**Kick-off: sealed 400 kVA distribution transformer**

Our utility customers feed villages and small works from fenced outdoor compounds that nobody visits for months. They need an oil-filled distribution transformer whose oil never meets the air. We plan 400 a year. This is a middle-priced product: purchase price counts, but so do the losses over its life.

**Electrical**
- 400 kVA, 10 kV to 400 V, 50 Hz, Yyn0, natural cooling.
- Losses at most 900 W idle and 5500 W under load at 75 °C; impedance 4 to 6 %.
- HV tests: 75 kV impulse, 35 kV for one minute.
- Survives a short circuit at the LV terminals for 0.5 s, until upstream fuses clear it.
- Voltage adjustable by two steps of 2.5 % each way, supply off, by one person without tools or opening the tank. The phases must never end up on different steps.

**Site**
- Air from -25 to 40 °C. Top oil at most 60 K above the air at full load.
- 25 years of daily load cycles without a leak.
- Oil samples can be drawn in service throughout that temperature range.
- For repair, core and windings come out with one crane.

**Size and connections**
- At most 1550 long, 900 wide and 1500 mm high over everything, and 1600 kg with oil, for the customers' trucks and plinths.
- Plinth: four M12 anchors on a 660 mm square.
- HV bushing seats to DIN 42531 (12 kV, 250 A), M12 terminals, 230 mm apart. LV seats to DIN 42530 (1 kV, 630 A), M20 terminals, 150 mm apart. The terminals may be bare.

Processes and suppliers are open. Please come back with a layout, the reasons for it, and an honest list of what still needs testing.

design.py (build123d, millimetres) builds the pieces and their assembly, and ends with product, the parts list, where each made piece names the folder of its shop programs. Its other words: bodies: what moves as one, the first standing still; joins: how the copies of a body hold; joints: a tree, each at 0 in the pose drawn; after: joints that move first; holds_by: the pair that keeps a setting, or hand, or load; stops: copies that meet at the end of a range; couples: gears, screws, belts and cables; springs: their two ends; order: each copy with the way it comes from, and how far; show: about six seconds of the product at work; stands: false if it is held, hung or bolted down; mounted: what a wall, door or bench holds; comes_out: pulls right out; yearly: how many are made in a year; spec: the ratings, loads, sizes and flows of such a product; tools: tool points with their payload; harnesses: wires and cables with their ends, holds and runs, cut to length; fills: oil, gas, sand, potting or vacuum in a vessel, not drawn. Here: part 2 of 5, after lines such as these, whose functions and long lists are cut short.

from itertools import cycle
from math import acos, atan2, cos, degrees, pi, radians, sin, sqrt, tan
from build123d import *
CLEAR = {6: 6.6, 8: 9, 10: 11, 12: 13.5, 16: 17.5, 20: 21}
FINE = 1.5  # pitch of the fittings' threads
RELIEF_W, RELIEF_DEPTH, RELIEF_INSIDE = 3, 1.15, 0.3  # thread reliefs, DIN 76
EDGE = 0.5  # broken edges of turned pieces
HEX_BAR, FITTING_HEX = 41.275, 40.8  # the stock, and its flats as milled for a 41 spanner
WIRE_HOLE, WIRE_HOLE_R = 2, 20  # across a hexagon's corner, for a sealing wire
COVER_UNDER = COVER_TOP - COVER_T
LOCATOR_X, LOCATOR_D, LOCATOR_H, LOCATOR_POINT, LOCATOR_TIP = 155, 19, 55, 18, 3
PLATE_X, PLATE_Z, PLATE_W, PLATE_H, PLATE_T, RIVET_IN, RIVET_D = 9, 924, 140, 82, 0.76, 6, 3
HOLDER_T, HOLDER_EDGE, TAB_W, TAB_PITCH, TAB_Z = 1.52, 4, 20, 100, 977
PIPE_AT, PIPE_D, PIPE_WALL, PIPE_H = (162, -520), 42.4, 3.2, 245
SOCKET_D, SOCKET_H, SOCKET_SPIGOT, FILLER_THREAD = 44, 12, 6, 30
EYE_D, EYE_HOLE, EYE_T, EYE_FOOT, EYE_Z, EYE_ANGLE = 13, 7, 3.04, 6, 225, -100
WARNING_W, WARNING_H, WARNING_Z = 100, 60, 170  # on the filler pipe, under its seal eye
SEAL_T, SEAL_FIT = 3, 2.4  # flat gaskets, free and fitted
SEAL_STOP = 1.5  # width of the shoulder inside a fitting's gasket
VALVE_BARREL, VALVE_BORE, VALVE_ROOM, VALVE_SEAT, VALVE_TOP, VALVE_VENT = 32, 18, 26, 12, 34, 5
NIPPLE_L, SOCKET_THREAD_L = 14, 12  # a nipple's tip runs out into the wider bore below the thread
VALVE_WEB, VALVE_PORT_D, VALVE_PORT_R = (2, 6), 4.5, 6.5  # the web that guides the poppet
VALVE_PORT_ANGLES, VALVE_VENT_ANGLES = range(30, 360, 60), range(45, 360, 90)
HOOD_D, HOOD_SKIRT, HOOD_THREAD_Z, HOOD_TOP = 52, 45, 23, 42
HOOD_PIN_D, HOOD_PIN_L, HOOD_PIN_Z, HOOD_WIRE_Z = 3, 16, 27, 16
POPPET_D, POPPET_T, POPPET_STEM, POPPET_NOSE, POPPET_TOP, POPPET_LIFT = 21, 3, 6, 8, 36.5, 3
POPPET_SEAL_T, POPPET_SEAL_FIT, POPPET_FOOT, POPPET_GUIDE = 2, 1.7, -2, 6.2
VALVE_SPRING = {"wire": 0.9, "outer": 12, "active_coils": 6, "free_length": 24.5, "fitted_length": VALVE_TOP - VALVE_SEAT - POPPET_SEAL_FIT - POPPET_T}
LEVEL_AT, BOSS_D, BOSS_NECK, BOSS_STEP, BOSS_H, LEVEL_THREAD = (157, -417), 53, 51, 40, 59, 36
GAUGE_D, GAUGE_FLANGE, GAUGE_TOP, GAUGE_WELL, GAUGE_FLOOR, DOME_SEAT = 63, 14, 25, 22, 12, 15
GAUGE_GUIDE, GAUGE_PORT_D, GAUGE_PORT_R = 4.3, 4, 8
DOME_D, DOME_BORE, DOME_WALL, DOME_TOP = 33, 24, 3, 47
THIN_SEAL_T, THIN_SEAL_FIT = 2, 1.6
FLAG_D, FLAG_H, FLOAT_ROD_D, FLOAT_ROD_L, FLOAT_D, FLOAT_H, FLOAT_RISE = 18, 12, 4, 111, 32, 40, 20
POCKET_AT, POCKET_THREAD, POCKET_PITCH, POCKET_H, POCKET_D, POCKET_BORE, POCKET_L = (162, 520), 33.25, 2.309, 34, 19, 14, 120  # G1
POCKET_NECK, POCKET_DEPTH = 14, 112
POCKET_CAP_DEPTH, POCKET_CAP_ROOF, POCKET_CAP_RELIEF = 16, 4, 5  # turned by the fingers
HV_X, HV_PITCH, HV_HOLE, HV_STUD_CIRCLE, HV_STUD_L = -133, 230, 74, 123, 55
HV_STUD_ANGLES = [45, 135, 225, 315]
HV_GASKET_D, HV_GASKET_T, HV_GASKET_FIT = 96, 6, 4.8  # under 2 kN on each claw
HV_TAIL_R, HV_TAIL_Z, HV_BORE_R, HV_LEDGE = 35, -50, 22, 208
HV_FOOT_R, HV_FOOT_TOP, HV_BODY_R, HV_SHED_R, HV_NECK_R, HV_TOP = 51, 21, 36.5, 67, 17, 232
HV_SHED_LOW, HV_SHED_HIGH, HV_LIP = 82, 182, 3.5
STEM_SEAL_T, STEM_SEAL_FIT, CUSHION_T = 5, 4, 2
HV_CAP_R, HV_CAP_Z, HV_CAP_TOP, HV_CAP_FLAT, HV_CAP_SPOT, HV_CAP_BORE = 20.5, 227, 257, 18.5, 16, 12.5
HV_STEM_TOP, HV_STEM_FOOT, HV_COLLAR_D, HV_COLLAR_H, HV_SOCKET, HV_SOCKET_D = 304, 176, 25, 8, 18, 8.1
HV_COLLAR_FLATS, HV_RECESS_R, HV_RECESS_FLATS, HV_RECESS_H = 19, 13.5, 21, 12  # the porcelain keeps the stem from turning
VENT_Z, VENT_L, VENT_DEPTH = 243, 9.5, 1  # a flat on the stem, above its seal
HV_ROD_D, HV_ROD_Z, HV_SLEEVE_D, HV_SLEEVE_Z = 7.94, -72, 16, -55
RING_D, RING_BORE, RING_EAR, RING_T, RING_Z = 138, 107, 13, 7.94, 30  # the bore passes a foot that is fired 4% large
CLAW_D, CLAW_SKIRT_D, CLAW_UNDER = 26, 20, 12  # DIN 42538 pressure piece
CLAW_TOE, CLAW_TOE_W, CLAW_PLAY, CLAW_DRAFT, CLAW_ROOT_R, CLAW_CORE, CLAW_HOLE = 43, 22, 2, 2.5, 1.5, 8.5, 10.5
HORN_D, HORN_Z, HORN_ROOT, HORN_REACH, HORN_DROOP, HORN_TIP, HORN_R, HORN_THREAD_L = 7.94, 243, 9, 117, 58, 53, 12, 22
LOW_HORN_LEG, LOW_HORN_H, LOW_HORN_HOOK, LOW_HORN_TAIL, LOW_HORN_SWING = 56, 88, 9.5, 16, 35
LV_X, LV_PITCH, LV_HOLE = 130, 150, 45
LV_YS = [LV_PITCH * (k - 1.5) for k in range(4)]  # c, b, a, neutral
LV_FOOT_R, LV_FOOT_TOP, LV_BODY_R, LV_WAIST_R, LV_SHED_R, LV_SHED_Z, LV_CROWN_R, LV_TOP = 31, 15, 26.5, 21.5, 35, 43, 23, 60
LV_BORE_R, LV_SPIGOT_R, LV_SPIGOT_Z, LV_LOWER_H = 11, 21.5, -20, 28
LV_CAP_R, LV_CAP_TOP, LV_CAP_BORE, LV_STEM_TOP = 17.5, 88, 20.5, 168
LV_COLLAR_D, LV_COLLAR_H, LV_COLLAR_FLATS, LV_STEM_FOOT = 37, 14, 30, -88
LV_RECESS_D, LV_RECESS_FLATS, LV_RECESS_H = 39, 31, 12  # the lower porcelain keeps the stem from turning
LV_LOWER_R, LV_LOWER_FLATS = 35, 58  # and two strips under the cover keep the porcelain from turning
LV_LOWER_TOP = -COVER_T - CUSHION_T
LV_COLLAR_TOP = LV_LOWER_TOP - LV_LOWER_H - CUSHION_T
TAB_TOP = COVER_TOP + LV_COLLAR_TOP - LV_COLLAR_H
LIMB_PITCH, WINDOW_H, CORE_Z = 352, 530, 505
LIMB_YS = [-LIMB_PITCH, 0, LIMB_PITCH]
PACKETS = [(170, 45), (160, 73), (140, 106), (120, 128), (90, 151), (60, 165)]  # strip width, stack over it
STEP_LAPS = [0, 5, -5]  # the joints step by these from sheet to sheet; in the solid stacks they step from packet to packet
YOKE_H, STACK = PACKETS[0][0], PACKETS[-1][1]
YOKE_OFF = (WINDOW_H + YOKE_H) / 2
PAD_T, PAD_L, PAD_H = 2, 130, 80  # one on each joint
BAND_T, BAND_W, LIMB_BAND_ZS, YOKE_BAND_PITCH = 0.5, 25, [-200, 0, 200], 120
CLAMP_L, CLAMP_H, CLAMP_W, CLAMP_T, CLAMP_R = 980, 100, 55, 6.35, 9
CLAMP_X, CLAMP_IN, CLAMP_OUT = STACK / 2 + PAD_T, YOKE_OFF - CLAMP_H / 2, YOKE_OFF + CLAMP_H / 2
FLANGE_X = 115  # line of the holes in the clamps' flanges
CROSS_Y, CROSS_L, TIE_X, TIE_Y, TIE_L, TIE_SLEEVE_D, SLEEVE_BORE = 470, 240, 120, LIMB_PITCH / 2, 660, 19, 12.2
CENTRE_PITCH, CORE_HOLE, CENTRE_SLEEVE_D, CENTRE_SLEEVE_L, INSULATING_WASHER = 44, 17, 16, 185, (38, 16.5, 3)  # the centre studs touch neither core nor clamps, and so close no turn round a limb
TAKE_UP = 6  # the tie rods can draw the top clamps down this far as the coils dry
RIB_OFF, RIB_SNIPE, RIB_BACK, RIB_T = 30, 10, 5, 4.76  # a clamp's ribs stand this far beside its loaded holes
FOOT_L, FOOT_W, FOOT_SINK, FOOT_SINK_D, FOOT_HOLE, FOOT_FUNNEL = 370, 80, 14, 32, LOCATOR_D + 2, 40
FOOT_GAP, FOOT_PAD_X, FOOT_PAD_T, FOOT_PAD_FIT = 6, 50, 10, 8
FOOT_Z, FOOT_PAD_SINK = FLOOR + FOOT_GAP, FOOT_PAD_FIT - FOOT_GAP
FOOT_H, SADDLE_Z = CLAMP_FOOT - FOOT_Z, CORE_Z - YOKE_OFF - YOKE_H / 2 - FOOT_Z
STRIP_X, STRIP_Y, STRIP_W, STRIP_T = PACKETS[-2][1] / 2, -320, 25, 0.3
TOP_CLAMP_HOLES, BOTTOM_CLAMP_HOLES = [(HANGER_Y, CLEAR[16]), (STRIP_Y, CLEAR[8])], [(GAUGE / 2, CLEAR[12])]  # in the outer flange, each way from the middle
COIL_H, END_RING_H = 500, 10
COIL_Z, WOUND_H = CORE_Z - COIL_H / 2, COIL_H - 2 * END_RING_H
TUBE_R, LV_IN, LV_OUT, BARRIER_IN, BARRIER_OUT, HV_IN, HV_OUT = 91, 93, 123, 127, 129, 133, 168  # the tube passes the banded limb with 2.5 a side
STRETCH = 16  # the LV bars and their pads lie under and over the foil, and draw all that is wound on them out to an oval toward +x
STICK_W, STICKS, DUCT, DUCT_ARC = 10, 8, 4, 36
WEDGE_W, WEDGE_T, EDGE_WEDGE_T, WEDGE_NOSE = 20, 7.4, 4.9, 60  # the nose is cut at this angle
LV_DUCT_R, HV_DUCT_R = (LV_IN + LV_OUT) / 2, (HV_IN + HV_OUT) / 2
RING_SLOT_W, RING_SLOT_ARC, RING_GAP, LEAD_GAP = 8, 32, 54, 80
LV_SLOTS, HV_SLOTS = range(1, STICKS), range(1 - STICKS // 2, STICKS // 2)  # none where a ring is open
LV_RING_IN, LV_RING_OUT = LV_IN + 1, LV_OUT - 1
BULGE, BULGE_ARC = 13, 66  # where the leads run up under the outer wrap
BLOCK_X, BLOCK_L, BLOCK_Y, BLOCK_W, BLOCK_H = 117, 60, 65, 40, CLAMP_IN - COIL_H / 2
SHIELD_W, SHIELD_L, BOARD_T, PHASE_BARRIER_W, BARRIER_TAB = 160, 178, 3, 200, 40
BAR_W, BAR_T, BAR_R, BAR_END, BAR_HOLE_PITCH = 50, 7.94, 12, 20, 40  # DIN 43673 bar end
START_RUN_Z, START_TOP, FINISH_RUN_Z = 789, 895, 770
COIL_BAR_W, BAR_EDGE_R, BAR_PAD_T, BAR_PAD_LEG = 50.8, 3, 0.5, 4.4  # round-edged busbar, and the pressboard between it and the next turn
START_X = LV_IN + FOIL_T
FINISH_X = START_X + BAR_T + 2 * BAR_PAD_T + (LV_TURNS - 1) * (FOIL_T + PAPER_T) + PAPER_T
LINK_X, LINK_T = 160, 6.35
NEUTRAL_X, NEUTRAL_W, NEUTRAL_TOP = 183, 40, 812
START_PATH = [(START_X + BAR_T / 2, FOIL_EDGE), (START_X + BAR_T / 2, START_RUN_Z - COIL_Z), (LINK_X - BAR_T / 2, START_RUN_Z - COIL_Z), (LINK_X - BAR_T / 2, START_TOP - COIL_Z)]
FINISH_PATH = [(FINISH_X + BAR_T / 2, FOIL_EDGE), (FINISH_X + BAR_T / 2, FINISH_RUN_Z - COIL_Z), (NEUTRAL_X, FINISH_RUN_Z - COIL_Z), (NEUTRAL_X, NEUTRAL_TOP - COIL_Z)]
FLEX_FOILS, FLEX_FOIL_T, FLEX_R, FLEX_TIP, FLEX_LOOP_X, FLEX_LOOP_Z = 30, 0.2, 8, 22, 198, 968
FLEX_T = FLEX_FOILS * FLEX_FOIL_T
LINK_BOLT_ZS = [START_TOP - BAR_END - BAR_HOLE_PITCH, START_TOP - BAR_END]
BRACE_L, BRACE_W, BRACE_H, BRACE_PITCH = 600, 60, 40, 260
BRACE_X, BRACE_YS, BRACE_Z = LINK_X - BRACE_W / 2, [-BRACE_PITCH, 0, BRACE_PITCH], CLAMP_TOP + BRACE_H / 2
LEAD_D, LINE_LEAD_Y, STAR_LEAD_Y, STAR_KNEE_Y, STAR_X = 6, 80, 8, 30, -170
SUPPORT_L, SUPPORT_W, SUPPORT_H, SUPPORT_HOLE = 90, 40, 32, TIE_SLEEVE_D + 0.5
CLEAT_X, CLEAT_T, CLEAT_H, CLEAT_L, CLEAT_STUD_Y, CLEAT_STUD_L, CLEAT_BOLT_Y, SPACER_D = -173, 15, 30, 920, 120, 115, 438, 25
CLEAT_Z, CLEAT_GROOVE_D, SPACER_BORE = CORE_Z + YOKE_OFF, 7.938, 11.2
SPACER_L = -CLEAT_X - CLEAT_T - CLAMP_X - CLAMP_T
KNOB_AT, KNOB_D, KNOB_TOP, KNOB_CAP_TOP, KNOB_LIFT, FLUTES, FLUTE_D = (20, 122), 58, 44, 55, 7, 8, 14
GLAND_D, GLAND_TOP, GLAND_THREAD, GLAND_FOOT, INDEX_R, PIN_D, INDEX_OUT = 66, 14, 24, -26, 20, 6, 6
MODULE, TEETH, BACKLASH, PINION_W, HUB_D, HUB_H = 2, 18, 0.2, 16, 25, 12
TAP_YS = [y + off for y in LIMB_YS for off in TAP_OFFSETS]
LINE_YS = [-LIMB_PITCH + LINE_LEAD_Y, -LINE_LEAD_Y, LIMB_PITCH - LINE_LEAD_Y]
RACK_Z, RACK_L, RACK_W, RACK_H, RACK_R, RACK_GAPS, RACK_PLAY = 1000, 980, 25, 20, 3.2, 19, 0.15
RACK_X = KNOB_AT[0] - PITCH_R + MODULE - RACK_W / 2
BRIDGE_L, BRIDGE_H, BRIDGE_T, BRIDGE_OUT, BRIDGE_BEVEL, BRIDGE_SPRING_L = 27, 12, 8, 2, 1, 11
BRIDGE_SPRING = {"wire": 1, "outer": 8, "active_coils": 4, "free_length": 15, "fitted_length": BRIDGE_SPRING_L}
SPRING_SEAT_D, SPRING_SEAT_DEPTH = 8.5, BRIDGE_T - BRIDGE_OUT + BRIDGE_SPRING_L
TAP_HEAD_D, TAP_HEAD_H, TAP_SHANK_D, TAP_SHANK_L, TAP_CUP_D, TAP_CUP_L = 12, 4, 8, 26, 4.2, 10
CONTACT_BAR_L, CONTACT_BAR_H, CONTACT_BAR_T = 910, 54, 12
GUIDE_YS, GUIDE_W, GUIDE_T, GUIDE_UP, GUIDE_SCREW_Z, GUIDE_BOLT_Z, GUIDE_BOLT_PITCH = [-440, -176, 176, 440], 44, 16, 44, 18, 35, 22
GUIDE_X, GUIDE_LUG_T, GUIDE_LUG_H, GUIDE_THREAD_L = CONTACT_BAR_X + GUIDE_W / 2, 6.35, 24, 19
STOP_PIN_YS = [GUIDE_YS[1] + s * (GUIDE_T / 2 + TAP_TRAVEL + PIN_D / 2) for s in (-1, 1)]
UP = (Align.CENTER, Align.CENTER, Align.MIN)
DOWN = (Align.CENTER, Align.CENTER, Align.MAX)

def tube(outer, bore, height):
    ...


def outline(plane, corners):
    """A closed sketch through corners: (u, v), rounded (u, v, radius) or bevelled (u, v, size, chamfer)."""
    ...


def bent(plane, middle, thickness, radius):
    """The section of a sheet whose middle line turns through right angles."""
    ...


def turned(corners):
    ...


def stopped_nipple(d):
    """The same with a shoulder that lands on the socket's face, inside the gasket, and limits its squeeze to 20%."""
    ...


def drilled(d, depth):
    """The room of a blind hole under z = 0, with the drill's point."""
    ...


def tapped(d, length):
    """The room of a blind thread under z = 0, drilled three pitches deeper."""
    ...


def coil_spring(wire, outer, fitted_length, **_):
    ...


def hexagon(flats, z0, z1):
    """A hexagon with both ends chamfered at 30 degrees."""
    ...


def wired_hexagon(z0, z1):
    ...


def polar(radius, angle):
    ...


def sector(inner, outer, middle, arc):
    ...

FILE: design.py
def make_filler_socket():
    r, spigot, bore = SOCKET_D / 2, PIPE_D / 2 - PIPE_WALL - 0.15, FILLER_THREAD / 2
    end = SOCKET_H - SOCKET_THREAD_L
    return turned([(bore + EDGE, -SOCKET_SPIGOT), (spigot, -SOCKET_SPIGOT, EDGE, chamfer), (spigot, 0), (r, 0), (r, SOCKET_H, 1, chamfer), (bore, SOCKET_H, EDGE, chamfer),
                   (bore, end), (bore + EDGE, end - EDGE)])


def make_seal_eye():
    with BuildPart() as part:
        add(tube(EYE_D, EYE_HOLE, EYE_T))
        split(bisect_by=Plane.YZ.offset(-EYE_FOOT))
    return part.part


def make_warning_holder():
    with BuildPart() as part:
        with BuildSketch():
            RectangleRounded(WARNING_W + 2 * HOLDER_EDGE, WARNING_H + 2 * HOLDER_EDGE, 2)
        extrude(amount=HOLDER_T)
        with GridLocations(WARNING_W - 2 * RIVET_IN, WARNING_H - 2 * RIVET_IN, 2, 2):
            Hole(RIVET_D / 2 + 0.2)  # with room for the paint
    return part.part


def make_warning_plate():
    """Engraved: HOT OIL. Unscrew the filler only with the supply off, and when a thermometer in the cover's pocket reads 17 to 25 C."""
    with BuildPart() as part:
        with BuildSketch():
            RectangleRounded(WARNING_W, WARNING_H, 2)
        extrude(amount=PLATE_T)
        with GridLocations(WARNING_W - 2 * RIVET_IN, WARNING_H - 2 * RIVET_IN, 2, 2):
            Hole(RIVET_D / 2 + 0.05)
    return part.part


def make_valve_body():
    barrel, bore, room, guide = VALVE_BARREL / 2, VALVE_BORE / 2, VALVE_ROOM / 2, POPPET_GUIDE / 2
    under, over = VALVE_WEB
    with BuildPart() as part:
        add(turned([(0, -NIPPLE_L), *stopped_nipple(FILLER_THREAD), (barrel, SEAL_FIT), (barrel, VALVE_TOP, 1, chamfer), (0, VALVE_TOP)]))
        add(wired_hexagon(SEAL_FIT, VALVE_SEAT - EDGE))
        add(turned([(0, -NIPPLE_L), (bore, -NIPPLE_L), (bore, under), (guide, under), (guide, over), (bore, over), (bore, VALVE_SEAT), (room, VALVE_SEAT), (room, VALVE_TOP), (0, VALVE_TOP)]), mode=Mode.SUBTRACT)
        with PolarLocations(VALVE_PORT_R, len(VALVE_PORT_ANGLES), VALVE_PORT_ANGLES[0]):
            Hole(VALVE_PORT_D / 2)
        with Locations((0, 0, VALVE_SEAT + VALVE_VENT)), PolarLocations(barrel, len(VALVE_VENT_ANGLES), VALVE_VENT_ANGLES[0]):  # vents under the hood
            Cylinder(VALVE_VENT / 2, barrel, rotation=(0, 90, 0), mode=Mode.SUBTRACT)
        with Locations(Plane((0, 0, HOOD_PIN_Z), z_dir=(0, 1, 0))):
            Cylinder(HOOD_PIN_D / 2, VALVE_BARREL, align=UP, mode=Mode.SUBTRACT)
    return part.part


def make_valve_hood():
    """Screwed home, then drilled with the barrel and pinned, so that a hand on it cannot change the setting."""
    r, skirt, thread, guide, roof = HOOD_D / 2, HOOD_SKIRT / 2, VALVE_BARREL / 2, POPPET_GUIDE / 2, POPPET_TOP + POPPET_LIFT
    relief, end = thread + RELIEF_INSIDE, VALVE_TOP - RELIEF_W
    with BuildPart() as part:
        add(turned([(skirt, VALVE_SEAT), (r, VALVE_SEAT, 1), (r, HOOD_TOP, 4), (0, HOOD_TOP), (0, roof), (guide, roof), (guide, VALVE_TOP),
                    (relief, VALVE_TOP), (relief, end), (thread, end), (thread, HOOD_THREAD_Z, 0.2, chamfer), (skirt, HOOD_THREAD_Z)]))
        for z, d in ((HOOD_PIN_Z, HOOD_PIN_D), (HOOD_WIRE_Z, WIRE_HOLE)):
            with Locations(Plane((0, 0, z), z_dir=(0, 1, 0))):
                Cylinder(d / 2, HOOD_D, align=UP, mode=Mode.SUBTRACT)
    return part.part


def make_poppet():
    """Guided at both ends: in the body's web and in the hood."""
    face, nose, r, stem = VALVE_SEAT + POPPET_SEAL_FIT, POPPET_NOSE / 2, POPPET_D / 2, POPPET_STEM / 2
    back, pilot = face + POPPET_T, VALVE_SPRING["outer"] / 2 - VALVE_SPRING["wire"] - 0.2
    return turned([(0, POPPET_FOOT), (stem, POPPET_FOOT, EDGE, chamfer), (stem, face - 4), (nose, face - 4, EDGE, chamfer), (nose, face), (r, face), (r, back, EDGE, chamfer),
                   (pilot, back), (pilot, back + 3, EDGE, chamfer), (stem, back + 3), (stem, POPPET_TOP, EDGE, chamfer), (0, POPPET_TOP)])


def make_poppet_seal():
    return tube(POPPET_D, POPPET_NOSE, POPPET_SEAL_T)


def make_valve_spring():
    """5.1 N holds the seat to 0.2 bar; the poppet is at its stop by 0.3."""
    return coil_spring(**VALVE_SPRING)


def make_filler_gasket():
    return tube(SOCKET_D - 4, FILLER_THREAD + 2 * SEAL_STOP, SEAL_T)


def make_gauge_boss():
    r, neck, thread, end = BOSS_D / 2, BOSS_NECK / 2, LEVEL_THREAD / 2, BOSS_H - SOCKET_THREAD_L
    return turned([(thread + 1, 0), (neck, 0), (neck, BOSS_STEP), (r, BOSS_STEP + 1), (r, BOSS_H, EDGE, chamfer), (thread, BOSS_H, EDGE, chamfer), (thread, end), (thread + 1, end - 1)])


def make_gauge_gasket():
    return tube(BOSS_D, LEVEL_THREAD + 2 * SEAL_STOP, SEAL_T)


def make_gauge_body():
    r, thread, well, guide = GAUGE_D / 2, DOME_D / 2, GAUGE_WELL / 2, GAUGE_GUIDE / 2
    relief, end = thread + RELIEF_INSIDE, DOME_SEAT + RELIEF_W
    with BuildPart() as part:
        add(turned([(0, -NIPPLE_L), *stopped_nipple(LEVEL_THREAD), (r, SEAL_FIT, EDGE, chamfer), (r, GAUGE_FLANGE, 3, chamfer), (0, GAUGE_FLANGE)]))
        add(hexagon(FITTING_HEX, GAUGE_FLANGE - 4, GAUGE_TOP))
        add(turned([(0, -NIPPLE_L), (guide, -NIPPLE_L), (guide, GAUGE_FLOOR), (well, GAUGE_FLOOR), (well, DOME_SEAT),
                    (relief, DOME_SEAT), (relief, end), (thread, end), (thread, GAUGE_TOP), (0, GAUGE_TOP)]), mode=Mode.SUBTRACT)
        with PolarLocations(GAUGE_PORT_R, 2, 90):  # oil and gas pass to the dome
            Hole(GAUGE_PORT_D / 2)
    return part.part


def make_dome_gasket():
    return tube(DOME_D - FINE, DOME_BORE, THIN_SEAL_T)


def make_gauge_dome():
    """Slackened a turn, it vents the gauge after topping up."""
    r, bore, foot = DOME_D / 2, DOME_BORE / 2, DOME_SEAT + THIN_SEAL_FIT
    return turned([(bore, foot), (r, foot, 1, chamfer), (r, DOME_TOP, 2), (0, DOME_TOP), (0, DOME_TOP - DOME_WALL), (bore, DOME_TOP - DOME_WALL)])


def make_level_flag():
    r, bore = FLAG_D / 2, FLOAT_ROD_D / 2
    return turned([(bore, 0), (r, 0), (r, FLAG_H, 1, chamfer), (bore, FLAG_H)])


def make_float_rod():
    with BuildPart() as part:
        Cylinder(FLOAT_ROD_D / 2, FLOAT_ROD_L, align=UP)
    return part.part


def make_float():
    return tube(FLOAT_D, FLOAT_ROD_D, FLOAT_H)


def make_thermometer_pocket():
    r, stem, foot = POCKET_THREAD / 2, POCKET_D / 2, POCKET_H - POCKET_L
    with BuildPart() as part:
        add(turned([(0, foot), (stem, foot, 2), (stem, 0), (r - 2, 0), (r - 2, POCKET_NECK), (r, POCKET_NECK + 2), (r, POCKET_H, 2, chamfer), (0, POCKET_H)]))
        with Locations((0, 0, POCKET_H)):
            add(drilled(POCKET_BORE, POCKET_DEPTH), mode=Mode.SUBTRACT)
    return part.part


def make_pocket_cap():
    thread, relief = POCKET_THREAD / 2, POCKET_THREAD / 2 + RELIEF_INSIDE
    with BuildPart() as part:
        add(hexagon(HEX_BAR, -POCKET_CAP_DEPTH, POCKET_CAP_ROOF))
        add(turned([(0, 0), (relief, 0), (relief, -POCKET_CAP_RELIEF), (thread, -POCKET_CAP_RELIEF), (thread, -POCKET_CAP_DEPTH), (0, -POCKET_CAP_DEPTH)]), mode=Mode.SUBTRACT)
    return part.part


# ================================================================ bushings
def make_hv_porcelain():
    body, lip, low, high = HV_BODY_R, HV_SHED_R - HV_LIP, HV_SHED_LOW, HV_SHED_HIGH
    with BuildPart() as part:
        with BuildSketch(Plane.XZ) as section:
            with BuildLine():
                Polyline((HV_NECK_R, HV_CAP_Z - 1), (HV_NECK_R, HV_TOP), (7, HV_TOP), (7, HV_LEDGE), (HV_RECESS_R, HV_LEDGE), (HV_RECESS_R, HV_LEDGE - HV_RECESS_H), (HV_BORE_R, high - 10),
                         (HV_BORE_R, HV_TAIL_Z), (HV_TAIL_R, HV_TAIL_Z), (HV_TAIL_R, HV_GASKET_FIT), (HV_FOOT_R, HV_GASKET_FIT), (HV_FOOT_R, HV_FOOT_TOP), (body, HV_FOOT_TOP), (body, low - 1), (lip, low - HV_LIP))
                ThreePointArc((lip, low - HV_LIP), (HV_SHED_R, low), (lip + 1, low + HV_LIP))
                RadiusArc((lip + 1, low + HV_LIP), (body, low + 20), 60)
                Polyline((body, low + 20), (body, high - 1), (lip, high - HV_LIP))
                ThreePointArc((lip, high - HV_LIP), (HV_SHED_R, high), (lip + 1, high + HV_LIP))
                RadiusArc((lip + 1, high + HV_LIP), (HV_NECK_R, HV_CAP_Z - 1), 66)
            make_face()
            for r, z, radius in [(body, low - 1, 5), (body, high - 1, 5), (body, low + 20, 10), (body, HV_FOOT_TOP, 4), (HV_FOOT_R, HV_FOOT_TOP, 2), (HV_TAIL_R, HV_TAIL_Z, 6)]:
                fillet(section.vertices().sort_by_distance((r, z, 0))[0], radius)
        revolve(axis=Axis.Z)
        with BuildSketch(Plane.XY.offset(HV_LEDGE)):  # flats for the stem's collar
            Circle(HV_NECK_R)
            Rectangle(2 * HV_NECK_R, HV_RECESS_FLATS, mode=Mode.SUBTRACT)
        extrude(amount=-HV_RECESS_H)
    return part.part


def make_hv_gasket():
    return tube(HV_GASKET_D, 2 * HV_TAIL_R, HV_GASKET_T)


def make_hv_stem_seal():
    """Squeezed, it fills the cap's recess and closes on the stem."""
    return tube(2 * HV_NECK_R - 2, 12, STEM_SEAL_T)


def make_hv_cushion():
    return tube(HV_COLLAR_FLATS, 12.2, CUSHION_T)


def make_hv_cap():
    recess, floor, bore = HV_NECK_R + 1, HV_TOP + STEM_SEAL_FIT, HV_CAP_BORE / 2
    with BuildPart() as part:
        add(turned([(recess, HV_CAP_Z), (HV_CAP_R, HV_CAP_Z, 1), (HV_CAP_R, HV_CAP_TOP, 10), (bore, HV_CAP_TOP), (bore, floor), (recess, floor)]))
        with Locations(Plane((-HV_CAP_FLAT, 0, HORN_Z), z_dir=(-1, 0, 0))):
            Cylinder(HV_CAP_SPOT / 2, 5, align=UP, mode=Mode.SUBTRACT)  # spot face for the horn's lock nut
            Cylinder(8 / 2, HV_CAP_FLAT, align=DOWN, mode=Mode.SUBTRACT)
    return part.part


def make_hv_stem():
    """To vent the bushing, its nut is run up and the stem pressed down 7: the flat then bridges the seal."""
    collar, top = HV_COLLAR_D / 2, HV_LEDGE - CUSHION_T
    with BuildPart() as part:
        add(turned([(0, HV_STEM_FOOT), (7, HV_STEM_FOOT, 1), (7, top - HV_COLLAR_H), (collar, top - HV_COLLAR_H, 2), (collar, top), (6, top), (6, HV_STEM_TOP, 1.2, chamfer), (0, HV_STEM_TOP)]))
        with Locations(Plane((0, 0, HV_STEM_FOOT), z_dir=(0, 0, -1))):  # socket for the rod
            add(drilled(HV_SOCKET_D, HV_SOCKET), mode=Mode.SUBTRACT)
        with Locations((0, 0, top)), GridLocations(0, HV_COLLAR_FLATS + collar, 1, 2):
            Box(HV_COLLAR_D, collar, HV_COLLAR_H, align=DOWN, mode=Mode.SUBTRACT)
        with Locations((6, 0, VENT_Z)):
            Box(2 * VENT_DEPTH, 12, VENT_L, mode=Mode.SUBTRACT)
    return part.part


def make_hv_rod():
    with BuildPart() as part:
        Cylinder(HV_ROD_D / 2, HV_STEM_FOOT + HV_SOCKET - HV_ROD_Z, align=UP)
    return part.part


def make_hv_sleeve():
    return tube(HV_SLEEVE_D, HV_ROD_D + 0.1, HV_STEM_FOOT - HV_SLEEVE_Z)


def make_clamp_ring():
    with BuildPart() as part:
        with BuildSketch() as plan:
            Circle(RING_D / 2)
            with PolarLocations(HV_STUD_CIRCLE / 2, len(HV_STUD_ANGLES), HV_STUD_ANGLES[0]):
                Circle(RING_EAR)
                Circle(CLEAR[10] / 2, mode=Mode.SUBTRACT)
            Circle(RING_BORE / 2, mode=Mode.SUBTRACT)
        extrude(plan.sketch, RING_T)
    return part.part


def claw_casting():
    stud, height, throat, slope = HV_STUD_CIRCLE / 2, RING_Z - CLAW_UNDER, HV_FOOT_R + CLAW_PLAY, tan(radians(CLAW_DRAFT))
    with BuildPart() as part:
        with Locations((stud, 0, CLAW_UNDER)):
            Cone(CLAW_SKIRT_D / 2, CLAW_D / 2, height, align=UP)
        with BuildSketch(Plane.XY.offset(RING_Z)):
            with Locations((CLAW_TOE, 0)):
                RectangleRounded(stud - CLAW_TOE + 3, CLAW_TOE_W, 3, align=(Align.MIN, Align.CENTER))
        extrude(amount=HV_FOOT_TOP - RING_Z, taper=CLAW_DRAFT)
        extrude(outline(Plane.XZ, [(0, 0), (throat + HV_FOOT_TOP * slope, 0), (throat, HV_FOOT_TOP, CLAW_ROOT_R), (0, HV_FOOT_TOP)]), CLAW_D, both=True, mode=Mode.SUBTRACT)
        with Locations((stud, 0, CLAW_UNDER)):
            Cone(CLAW_CORE / 2 + height * slope, CLAW_CORE / 2, height, align=UP, mode=Mode.SUBTRACT)
    return part.part


def make_claw():
    """The ring presses its toe onto the porcelain's foot, at 50 MPa; its drilled skirt slides on the stud, which keeps it from tipping."""
    with BuildPart() as part:
        add(claw_casting())
        with Locations((HV_STUD_CIRCLE / 2, 0, RING_Z)):
            Hole(CLAW_HOLE / 2)
    return part.part


def make_upper_horn():
    out, down = polar(HORN_TIP, HORN_DROOP)
    with BuildPart() as part:
        with BuildLine(Plane.XZ):
            FilletPolyline((-HORN_ROOT, 0), (-HORN_REACH, 0), (-HORN_REACH - out, -down), radius=HORN_R)
        with BuildSketch(Plane.YZ.offset(-HORN_ROOT)):
            Circle(HORN_D / 2)
        sweep()
    return part.part


def make_lower_horn():
    """Hooked round a cover bolt at the origin."""
    r, z = LOW_HORN_HOOK, HORN_D / 2
    with BuildPart() as part:
        with BuildLine():
            Line((-LOW_HORN_TAIL, -r, z), (0, -r, z))
            ThreePointArc((0, -r, z), (r, 0, z), (0, r, z))
            FilletPolyline((0, r, z), (-LOW_HORN_LEG, r, z), (-LOW_HORN_LEG, r, LOW_HORN_H), radius=HORN_R)
        with BuildSketch(Plane((-LOW_HORN_TAIL, -r, z), z_dir=(1, 0, 0))):
            Circle(HORN_D / 2)
        sweep()
    return part.part


def make_lv_porcelain():
    return turned([(LV_BORE_R, LV_SPIGOT_Z), (LV_SPIGOT_R, LV_SPIGOT_Z, 2), (LV_SPIGOT_R, SEAL_FIT), (LV_FOOT_R, SEAL_FIT, 1), (LV_FOOT_R, LV_FOOT_TOP, 3), (LV_BODY_R, LV_FOOT_TOP + 2, 2),
                   (LV_WAIST_R, LV_SHED_Z, 3), (LV_SHED_R, LV_SHED_Z, 2), (LV_CROWN_R, LV_TOP, 4), (LV_BORE_R, LV_TOP)])


def make_lv_lower_porcelain():
    """Passes a spanner's torque from the stem's collar to the cover's key strips; its flats have room for 3% of scatter in firing."""
    recess, floor, foot = LV_SPIGOT_R + 1, LV_SPIGOT_Z - LV_LOWER_TOP - 4, -LV_LOWER_H - LV_RECESS_H
    with BuildPart() as part:
        add(turned([(LV_BORE_R, foot), (LV_LOWER_R, foot, 4), (LV_LOWER_R, 0, 1), (recess, 0), (recess, floor, 2), (LV_BORE_R, floor)]))
        with BuildSketch(Plane.XY.offset(foot)) as pocket:
            Circle(LV_RECESS_D / 2)
            Rectangle(2 * LV_LOWER_R, LV_RECESS_FLATS, mode=Mode.INTERSECT)
            fillet(pocket.vertices().filter_by(lambda v: abs(v.Y) > 1), 2)
        extrude(amount=LV_RECESS_H, mode=Mode.SUBTRACT)
        with GridLocations(LV_LOWER_FLATS + LV_LOWER_R, 0, 2, 1):
            Box(LV_LOWER_R, 2 * LV_LOWER_R, -foot, align=DOWN, mode=Mode.SUBTRACT)
    return part.part


def make_lv_gasket():
    return tube(2 * LV_FOOT_R - 2, LV_HOLE - 1, SEAL_T)


def make_lv_flange_cushion():
    return tube(LV_LOWER_FLATS, LV_HOLE - 1, CUSHION_T)


def make_lv_stem_cushion():
    return tube(LV_COLLAR_FLATS, 20.5, CUSHION_T)


def make_lv_stem_seal():
    return tube(29, 20, STEM_SEAL_T)


def make_lv_cap():
    recess, foot, floor, bore = LV_CAP_R - 2, LV_TOP + 1, LV_TOP + STEM_SEAL_FIT, LV_CAP_BORE / 2
    return turned([(recess, foot), (LV_CAP_R, foot, EDGE, chamfer), (LV_CAP_R, LV_CAP_TOP, 2.5), (bore, LV_CAP_TOP), (bore, floor), (recess, floor)])


def make_lv_stem():
    collar, under = LV_COLLAR_D / 2, LV_COLLAR_TOP - LV_COLLAR_H
    with BuildPart() as part:
        add(turned([(0, LV_STEM_FOOT), (8.4, LV_STEM_FOOT), (10, LV_STEM_FOOT + 1.6), (10, under), (collar, under), (collar, LV_COLLAR_TOP), (10, LV_COLLAR_TOP), (10, LV_STEM_TOP - 1.6), (8.4, LV_STEM_TOP), (0, LV_STEM_TOP)]))
        with Locations((0, 0, under)), GridLocations(0, LV_COLLAR_FLATS + 10, 1, 2):  # they key it in the lower porcelain
            Box(LV_COLLAR_D, 10, LV_COLLAR_H, align=UP, mode=Mode.SUBTRACT)
    return part.part


# ================================================================ core, clamps and coils
def stacked(lamination):
    """Stepped packets of mitred strips; lamination gives the outline for half a strip's width and the lap by which its joints are raised."""
    with BuildPart() as part:
        under = 0
        for (width, stack), lap in zip(PACKETS, cycle(STEP_LAPS)):
            extrude(outline(Plane.YZ.offset(under / 2), lamination(width / 2, lap)), (stack - under) / 2, dir=(1, 0, 0))
            under = stack
        mirror(about=Plane.YZ)
    return part.part


def yoke(side):
    """side: 1 above the windows, -1 below them. The centre studs' holes lie beside the notch, where the flux has the limb's width too: they narrow its way by 2%."""

    def lamination(w, lap):
        end, notch = LIMB_PITCH - side * lap, w + side * lap
        half = [(notch, -side * w), (end - w, -side * w), (end + w, side * w)]
        return [(0, lap), *half, *((-y, z) for y, z in half[::-1])]

    with BuildPart() as part:
        add(stacked(lamination))
        with Locations(Plane.YZ), GridLocations(CENTRE_PITCH, 0, 2, 1):
            Hole(CORE_HOLE / 2)
    return part.part


def make_bottom_yoke():
    return yoke(-1)


def make_top_yoke():
    with BuildPart() as part:
        add(yoke(1))
        with Locations((STRIP_X, STRIP_Y)):  # the earth strip is tucked in between two packets
            Box(STRIP_T, STRIP_W, YOKE_H, align=(Align.MIN, Align.CENTER, Align.MIN), mode=Mode.SUBTRACT)
    return part.part


def make_outer_limb():
    h = YOKE_OFF
    return stacked(lambda w, lap: [(w, lap - h - w), (w, lap + h + w), (-w, lap + h - w), (-w, lap - h + w)])


def make_centre_limb():
    h = YOKE_OFF
    return stacked(lambda w, lap: [(0, lap - h), (w, lap - h + w), (w, lap + h - w), (0, lap + h), (-w, lap + h - w), (-w, lap - h + w)])


def make_core_band():
    """Resin-glass tape, wound tight round a limb or a yoke."""
    quarter = [(stack / 2, width / 2) for width, stack in PACKETS[::-1]]
    half = [*quarter, *((-x, y) for x, y in quarter[::-1])]
    with BuildPart() as part:
        with BuildSketch():
            core = Polygon(*half, *((-x, -y) for x, y in half), align=None)
            offset(amount=BAND_T)
            add(core, mode=Mode.SUBTRACT)
        extrude(amount=BAND_W / 2, both=True)
    return part.part


def sleeve_slots():
    """They pass the centre studs' sleeves while the clamp follows the coils."""
    with BuildSketch(Plane.YZ) as sketch:
        with Locations((0, TAKE_UP / 2)), GridLocations(CENTRE_PITCH, 0, 2, 1):
            SlotCenterToCenter(TAKE_UP, CORE_HOLE, rotation=90)
    return sketch.sketch


def clamp_channel():
    """Open toward +x; the flange at +z faces away from the coils."""
    m, z = CLAMP_T / 2, (CLAMP_H - CLAMP_T) / 2
    with BuildPart() as part:
        extrude(bent(Plane.XZ, [(CLAMP_W, z), (m, z), (m, -z), (CLAMP_W, -z)], CLAMP_T, CLAMP_R), CLAMP_L / 2, both=True)
        with Locations((TIE_X - CLAMP_X, 0)), GridLocations(0, 2 * TIE_Y, 1, 2):
            Hole(CLEAR[12] / 2)
        with Locations(Plane.YZ), GridLocations(2 * CROSS_Y, 0, 2, 1):
            Hole(CLEAR[12] / 2)
        extrude(sleeve_slots(), CLAMP_T, mode=Mode.SUBTRACT)
    return part.part


def yoke_clamp(outer_holes):
    """It holds the yoke by friction, and slides on it while the studs are slack. All four studs are tightened to 30 N m, the centre ones first: 14 kN on the centre joint, 18 on each outer one."""
    with BuildPart() as part:
        add(clamp_channel())
        with BuildSketch():
            for y, d in outer_holes:
                with Locations((FLANGE_X - CLAMP_X, -y), (FLANGE_X - CLAMP_X, y)):
                    Circle(d / 2)
        extrude(amount=CLAMP_H, mode=Mode.SUBTRACT)
    return part.part


def make_top_clamp():
    return yoke_clamp(TOP_CLAMP_HOLES)


def make_bottom_clamp():
    return yoke_clamp(BOTTOM_CLAMP_HOLES)


def make_clamp_rib():
    half, out = CLAMP_H / 2 - CLAMP_T, CLAMP_W - RIB_BACK
    with BuildPart() as part:
        extrude(outline(Plane.XZ, [(CLAMP_T, -half, RIB_SNIPE, chamfer), (out, -half), (out, half), (CLAMP_T, half, RIB_SNIPE, chamfer)]), RIB_T / 2, both=True)
    return part.part


def make_clamp_pad():
    with BuildPart() as part:
        Box(PAD_T, PAD_L, PAD_H)
    return part.part


def make_centre_pad():
    with BuildPart() as part:
        add(make_clamp_pad())
        extrude(sleeve_slots(), PAD_T, both=True, mode=Mode.SUBTRACT)
    return part.part


def make_centre_sleeve():
    return tube(CENTRE_SLEEVE_D, SLEEVE_BORE, CENTRE_SLEEVE_L)


def make_insulating_washer():
    return tube(*INSULATING_WASHER)


def make_foot():
    with BuildPart() as part:
        Box(FOOT_L, FOOT_W, FOOT_H, align=UP)
        with Locations((0, 0, SADDLE_Z)):  # the yoke lies in this saddle
            Box(2 * CLAMP_X, FOOT_W, FOOT_H, align=UP, mode=Mode.SUBTRACT)
        with Locations(Plane.XY.rotated((180, 0, 0))):
            with GridLocations(2 * FLANGE_X, 0, 2, 1):
                CounterBoreHole(CLEAR[12] / 2, FOOT_SINK_D / 2, FOOT_SINK)
            with GridLocations(2 * LOCATOR_X, 0, 2, 1):  # the funnels catch the pins from 18 aside
                CounterSinkHole(FOOT_HOLE / 2, FOOT_FUNNEL / 2, counter_sink_angle=90)
            with GridLocations(2 * FOOT_PAD_X, 0, 2, 1):
                Hole(FOOT_SINK_D / 2, FOOT_PAD_SINK)
    return part.part


def make_foot_pad():
    """Carries 1.7 kN as fitted. The hanger nuts are set to the tank's measured depth, and the pads take up the 2 mm that may be left, so that the cover lands on its stops."""
    with BuildPart() as part:
        Cylinder((FOOT_SINK_D - EDGE) / 2, FOOT_PAD_T)
    return part.part


def make_coil_block():
    """The upper ones are dressed to suit each coil's height."""
    with BuildPart() as part:
        Box(BLOCK_L, BLOCK_W, BLOCK_H)
    return part.part


def make_tie_sleeve():
    """Stops short of the top clamp, so that the rod's whole pull goes through the coils."""
    return tube(TIE_SLEEVE_D, SLEEVE_BORE, 2 * CLAMP_IN - TAKE_UP - 2)


def make_yoke_shield():
    with BuildPart() as part:
        with BuildSketch():
            RectangleRounded(SHIELD_W, SHIELD_L, 8)
            Rectangle(BARRIER_TAB + 0.4, BOARD_T + 0.2, mode=Mode.SUBTRACT)
        extrude(amount=BOARD_T / 2, both=True)
    return part.part


def make_phase_barrier():
    with BuildPart() as part:
        with BuildSketch(Plane.XZ):
            RectangleRounded(PHASE_BARRIER_W, WINDOW_H - 2 * (BAND_T + BOARD_T), 8)
            Rectangle(BARRIER_TAB, WINDOW_H - 2 * BAND_T)
        extrude(amount=BOARD_T / 2, both=True)
    return part.part


def make_core_earth_strip():
    m, line = STRIP_T / 2, FLANGE_X - STRIP_X
    with BuildPart() as part:
        extrude(bent(Plane.XZ, [(m, -CLAMP_H / 2), (m, m), (line + STRIP_W / 2, m)], STRIP_T, 2), STRIP_W / 2, both=True)
        with Locations((line, 0)):
            Hole(CLEAR[8] / 2)
    return part.part


def make_core_tube():
    return tube(2 * LV_IN, 2 * TUBE_R, COIL_H)


def wedge(thickness):
    """Planed to suit and driven in between a limb's bands and its core tube; four of them centre the coils."""
    with BuildPart() as part:
        extrude(outline(Plane.XZ, [(0, 0), (thickness, thickness * tan(radians(WEDGE_NOSE))), (thickness, COIL_H), (0, COIL_H)]), WEDGE_W / 2, both=True)
    return part.part


def make_limb_wedge():
    return wedge(WEDGE_T)


def make_edge_wedge():
    return wedge(EDGE_WEDGE_T)


def oval(radius):
    with BuildSketch() as sketch:
        with Locations((STRETCH / 2, 0)):
            SlotCenterToCenter(STRETCH, 2 * radius)
    return sketch.sketch


def oval_centre(angle):
    """The x about which an oval is curved at that angle; on its flats, their middle."""
    side = round(cos(radians(angle)), 6)
    return STRETCH if side > 0 else 0 if side < 0 else STRETCH / 2


def ducts(radius, places):
    with BuildSketch() as sketch:
        for angle in (360 / STICKS * k for k in places):
            with Locations((oval_centre(angle), 0)):
                add(sector(radius - DUCT / 2, radius + DUCT / 2, angle, DUCT_ARC))
    return sketch.sketch


def make_lv_coil():
    """29 turns of aluminium foil 460 x 0.8, with an oil duct and room for the two bars and their pads.

    The paper is 480 wide: it stands 10 past the foil at each end, and edge strips as thick as the foil are wound in there to carry the end rings.
    """
    with BuildPart() as part:
        with BuildSketch():
            add(oval(LV_OUT))
            Circle(LV_IN, mode=Mode.SUBTRACT)
            with Locations((START_X, 0), (FINISH_X - BAR_PAD_T, 0)):
                RectangleRounded(BAR_T + BAR_PAD_T, COIL_BAR_W + 2 * BAR_PAD_T, BAR_EDGE_R + BAR_PAD_T, align=(Align.MIN, Align.CENTER), mode=Mode.SUBTRACT)
            add(ducts(LV_DUCT_R, LV_SLOTS), mode=Mode.SUBTRACT)
        extrude(amount=WOUND_H)
    return part.part


def make_duct_stick():
    with BuildPart() as part:
        Box(DUCT - 0.1, STICK_W, COIL_H, align=(Align.MIN, Align.CENTER, Align.MIN))
    return part.part


def make_barrier():
    with BuildPart() as part:
        with BuildSketch():
            add(oval(BARRIER_OUT))
            add(oval(BARRIER_IN), mode=Mode.SUBTRACT)
        extrude(amount=COIL_H)
    return part.part

def make_hv_coil():
    """761 turns of aluminium strip 5.6 x 2.6 in ten layers, with an oil duct; six taps and the outer end come out at the bulge, the inner end straight down.

    A layer is 444 high. Three papers of 0.125 lie between layers and stand 18 past them at each end, where edge strips hold the end turns.
    """
    with BuildPart() as part:
        with BuildSketch():
            add(oval(HV_OUT))
            add(sector(HV_DUCT_R, HV_OUT + BULGE, 180, BULGE_ARC))
            add(oval(HV_IN), mode=Mode.SUBTRACT)
            add(ducts(HV_DUCT_R, range(STICKS)), mode=Mode.SUBTRACT)
        extrude(amount=WOUND_H)
    return part.part


def slotted_ring(inner, outer, slots, round_bore=False):
    """Takes the blocks' pressure off a winding's edge, and lets the oil through to its duct."""
    with BuildPart() as part:
        with BuildSketch():
            add(oval(outer))
            add(Circle(inner, mode=Mode.PRIVATE) if round_bore else oval(inner), mode=Mode.SUBTRACT)
            for angle in (360 / STICKS * k for k in slots):
                with BuildLine(mode=Mode.PRIVATE) as duct:
                    CenterArc((oval_centre(angle), 0), (inner + outer) / 2, angle - RING_SLOT_ARC / 2, RING_SLOT_ARC)
                SlotArc(duct.wire(), RING_SLOT_W, mode=Mode.SUBTRACT)
        extrude(amount=END_RING_H)
    return part.part


def make_end_ring():
    with BuildPart() as part:
        add(slotted_ring(HV_IN, HV_OUT, HV_SLOTS))
        with BuildSketch():  # open at the bulge, where the sleeved leads leave the inner layers
            Rectangle(2 * HV_OUT, LEAD_GAP, align=(Align.MAX, Align.CENTER))
        extrude(amount=END_RING_H, mode=Mode.SUBTRACT)
    return part.part


def make_lv_end_ring():
    with BuildPart() as part:
        add(slotted_ring(LV_RING_IN, LV_RING_OUT, LV_SLOTS, round_bore=True))
        with BuildSketch():  # open, so that it goes on past the two bars
            Rectangle(2 * LV_OUT, RING_GAP, align=(Align.MIN, Align.CENTER))
        extrude(amount=END_RING_H, mode=Mode.SUBTRACT)
    return part.part


def coil_bar(path):
    """Round-edged busbar, bent on the flat through the corners (x, z) of its middle line. The foil's end is welded to the face that looks away from the winding."""
    x, z = path[0]
    with BuildPart() as part:
        with BuildLine(Plane.XZ):
            FilletPolyline(*path, radius=BAR_R + BAR_T / 2)
        with BuildSketch(Plane.XY.offset(z)):
            with Locations((x, 0)):
                RectangleRounded(BAR_T, COIL_BAR_W, BAR_EDGE_R)
        sweep()
    return part.part


def make_start_bar():
    with BuildPart() as part:
        add(coil_bar(START_PATH))
        with Locations(Plane.YZ), Locations(*[(0, z - COIL_Z) for z in LINK_BOLT_ZS]):
            Hole(CLEAR[12] / 2)
    return part.part


def make_finish_bar():
    return coil_bar(FINISH_PATH)


def make_bar_pad():
    """Covers the face of a bar that the winding presses on, x = 0, and both its edges."""
    m, side = BAR_PAD_T / 2, (COIL_BAR_W + BAR_PAD_T) / 2
    with BuildPart() as part:
        extrude(bent(Plane.XY, [(-BAR_PAD_LEG, -side), (m, -side), (m, side), (-BAR_PAD_LEG, side)], BAR_PAD_T, BAR_EDGE_R), WOUND_H, dir=(0, 0, 1))
    return part.part


def link(phase):
    """From a start bar at y = 0 up to the brace, z = 0, and along it to below the bushing at y = shift."""
    shift, foot = LV_YS[phase] - LIMB_YS[phase], LINK_BOLT_ZS[0] - BAR_END - BRACE_Z
    w, h = BAR_W / 2 * (1 if shift > 0 else -1), BAR_W / 2
    with BuildPart() as part:
        extrude(outline(Plane.YZ, [(-w, foot), (w, foot), (w, -h, 6), (shift + w, -h, 3), (shift + w, h, 3), (-w, h, 20)]), LINK_T, dir=(1, 0, 0))
        with Locations(Plane.YZ), Locations(*[(0, z - BRACE_Z) for z in LINK_BOLT_ZS]):
            Hole(CLEAR[12] / 2)
        with BuildSketch(Plane.YZ):  # the brace's bolt follows the top clamp down
            with Locations((BRACE_YS[phase] - LIMB_YS[phase], -TAKE_UP / 2)):
                SlotCenterToCenter(TAKE_UP, CLEAR[8], rotation=90)
        extrude(amount=LINK_T, mode=Mode.SUBTRACT)
    return part.part


def make_link_a():
    return link(2)


def make_link_b():
    return link(1)


def make_link_c():
    return link(0)


def make_link_brace():
    """Bolted on the top clamp, it keeps the links' short-circuit forces off the porcelain."""
    with BuildPart() as part:
        Box(BRACE_W, BRACE_L, BRACE_H)
        with Locations((TIE_X - BRACE_X, 0)), GridLocations(0, 2 * TIE_Y, 1, 2):
            Hole(CLEAR[12] / 2)
        with Locations(Plane.YZ), Locations(*[(y, 0) for y in BRACE_YS]):
            Hole(CLEAR[8] / 2)
    return part.part


def make_neutral_bar():
    """Welded to the upturned ends of the three finish bars, so that no bolt stands over the HV coils; a chill clamp on each bar's run keeps the heat from the paper."""
    with BuildPart() as part:
        with BuildSketch():
            RectangleRounded(NEUTRAL_W, 2 * (LIMB_PITCH + BAR_END), 3)
        extrude(amount=BAR_T)
    return part.part


def make_neutral_riser():
    foot = NEUTRAL_TOP - NEUTRAL_W
    with BuildPart() as part:
        Box(BAR_T, BAR_W, START_TOP - foot, align=UP)
        with Locations(Plane.YZ), Locations(*[(0, z - foot) for z in LINK_BOLT_ZS]):
            Hole(CLEAR[12] / 2)
    return part.part


def flexible(*corners):
    """Loose copper foils, press-welded solid at both palms, through corners (x, z) to a bushing's stem at the origin. They give 6 each way, and leave the porcelain unloaded."""
    middle = [(x - LV_X, z - TAB_TOP) for x, z in corners]
    with BuildPart() as part:
        extrude(bent(Plane.XZ, [*middle, (middle[-1][0], -FLEX_T / 2), (-FLEX_TIP, -FLEX_T / 2)], FLEX_T, FLEX_R), BAR_W / 2, both=True)
        Hole(CLEAR[20] / 2)
    return part.part


def make_phase_flexible():
    x = LINK_X + LINK_T + FLEX_T / 2
    return flexible((x, BRACE_Z - BAR_END), (x, FLEX_LOOP_Z), (FLEX_LOOP_X, FLEX_LOOP_Z))


def make_neutral_flexible():
    with BuildPart() as part:
        add(flexible((NEUTRAL_X + (BAR_T + FLEX_T) / 2, LINK_BOLT_ZS[0] - BAR_END)))
        with Locations(Plane.YZ), Locations(*[(0, z - TAB_TOP) for z in LINK_BOLT_ZS]):
            Hole(CLEAR[12] / 2)
    return part.part


def make_inner_cleat():
    return cleat(1)


def make_outer_cleat():
    return cleat(-1)


def cleat(side):
    """One half of the bar that grips the HV leads; its grooved face lies on x = 0."""
    with BuildPart() as part:
        with Locations((side * CLEAT_T / 2, 0)):
            Box(CLEAT_T, CLEAT_L, CLEAT_H)
        with Locations(*[(side * (LEAD_D - CLEAT_GROOVE_D) / 2, y) for y in TAP_YS + LINE_YS]):
            Hole(CLEAT_GROOVE_D / 2)
        with Locations(Plane.YZ), Locations(*[(s * y, 0) for s in (-1, 1) for y in (CLEAT_STUD_Y, CLEAT_BOLT_Y)]):
            Hole(CLEAR[8] / 2)
    return part.part


def make_cleat_spacer():
    return tube(SPACER_D, SPACER_BORE, SPACER_L)


def make_lead_support():
    """Lies on the bottom clamp, round a tie rod's sleeve; a star link is taped to its outer end."""
    with BuildPart() as part:
        with Locations(((SUPPORT_W - SUPPORT_L) / 2, 0)):
            Box(SUPPORT_L, SUPPORT_W, SUPPORT_H, align=UP)
        Hole(SUPPORT_HOLE / 2)
    return part.part


# ================================================================ tap changer
def make_guide_lug():
    with BuildPart() as part:
        with BuildSketch(Plane.XZ):
            Rectangle(GUIDE_W, GUIDE_LUG_H, align=(Align.CENTER, Align.MAX))
            with Locations((0, RACK_Z + GUIDE_BOLT_Z - COVER_UNDER)), GridLocations(GUIDE_BOLT_PITCH, 0, 2, 1):
                Circle(6 / 2, mode=Mode.SUBTRACT)
        extrude(amount=GUIDE_LUG_T / 2, both=True)
    return part.part


def make_rack_guide():
    with BuildPart() as part:
        with BuildSketch(Plane.XZ):
            with Locations((0, GUIDE_UP)):
                Rectangle(GUIDE_W, GUIDE_UP + CONTACT_BAR_H / 2, align=(Align.CENTER, Align.MAX))
            with Locations((RACK_X - GUIDE_X, 0)):
                RectangleRounded(RACK_W + 2 * RACK_PLAY, RACK_H + 2 * RACK_PLAY, RACK_R + RACK_PLAY, mode=Mode.SUBTRACT)
            with Locations((0, GUIDE_BOLT_Z)), GridLocations(GUIDE_BOLT_PITCH, 0, 2, 1):
                Circle(CLEAR[6] / 2, mode=Mode.SUBTRACT)
        extrude(amount=GUIDE_T / 2, both=True)
        with Locations(*[Plane((-GUIDE_W / 2, 0, z), z_dir=(-1, 0, 0)) for z in (-GUIDE_SCREW_Z, GUIDE_SCREW_Z)]):
            add(tapped(6, GUIDE_THREAD_L), mode=Mode.SUBTRACT)
    return part.part


def make_contact_bar():
    with BuildPart() as part:
        with BuildSketch(Plane.YZ):
            Rectangle(CONTACT_BAR_L, CONTACT_BAR_H)
            with Locations(*[(y, 0) for y in TAP_YS]):
                Circle(TAP_SHANK_D / 2, mode=Mode.SUBTRACT)
            with Locations(*[(y, 0) for y in GUIDE_YS]), GridLocations(0, 2 * GUIDE_SCREW_Z, 1, 2):
                Circle(CLEAR[6] / 2, mode=Mode.SUBTRACT)
        extrude(amount=-CONTACT_BAR_T)
    return part.part


def make_tap_stud():
    """Its shank is turned 0.06 tight, knurled, and pressed into the contact bar; the lead is soldered into its tail."""
    head, shank, tail = TAP_HEAD_D / 2, TAP_SHANK_D / 2 + 0.03, TAP_SHANK_D / 2 - 0.5
    with BuildPart() as part:
        add(turned([(0, TAP_HEAD_H), (head - 1.5, TAP_HEAD_H), (head, TAP_HEAD_H - 1), (head, 0), (shank, 0), (shank, -CONTACT_BAR_T), (tail, -CONTACT_BAR_T - 2), (tail, -TAP_SHANK_L), (0, -TAP_SHANK_L)]))
        with Locations(Plane((0, 0, -TAP_SHANK_L), z_dir=(0, 0, -1))):
            add(drilled(TAP_CUP_D, TAP_CUP_L), mode=Mode.SUBTRACT)
    return part.part


def make_rack():
    pitch, slope, tip = pi * MODULE, tan(radians(20)), RACK_W / 2
    mouth, root = (pitch / 2 + BACKLASH) / 2 + MODULE * slope, (pitch / 2 + BACKLASH) / 2 - 1.25 * MODULE * slope
    gap = outline(Plane.XY, [(tip, mouth), (tip - 2.25 * MODULE, root), (tip - 2.25 * MODULE, -root), (tip, -mouth)])
    with BuildPart() as part:
        with BuildSketch(Plane.XZ):
            RectangleRounded(RACK_W, RACK_H, RACK_R)
        extrude(amount=RACK_L / 2, both=True)
        with BuildSketch():
            with Locations((0, KNOB_AT[1])), GridLocations(0, pitch, 1, RACK_GAPS):
                add(gap)
        extrude(amount=RACK_H, both=True, mode=Mode.SUBTRACT)
        with BuildSketch(Plane.YZ.offset(-tip)):  # pockets for the bridges
            with GridLocations(LIMB_PITCH, 0, 3, 1):
                RectangleRounded(BRIDGE_L + 2 * RACK_PLAY, BRIDGE_H + 2 * RACK_PLAY, RACK_R + RACK_PLAY)
        extrude(amount=BRIDGE_T, mode=Mode.SUBTRACT)
        with BuildSketch(Plane.YZ.offset(-tip)):  # seats of their springs
            with GridLocations(LIMB_PITCH, 0, 3, 1):
                Circle(SPRING_SEAT_D / 2)
        extrude(amount=SPRING_SEAT_DEPTH, mode=Mode.SUBTRACT)
        with Locations(*[(0, y) for y in STOP_PIN_YS]):
            Hole(PIN_D / 2)
    return part.part


def make_bridge():
    with BuildPart() as part:
        with BuildSketch(Plane.YZ):
            RectangleRounded(BRIDGE_L, BRIDGE_H, RACK_R)
        extrude(amount=BRIDGE_T)
        chamfer(part.faces().sort_by(Axis.X)[0].edges(), BRIDGE_BEVEL)
    return part.part


def make_bridge_spring():
    """25 N on the two studs."""
    return coil_spring(**BRIDGE_SPRING)
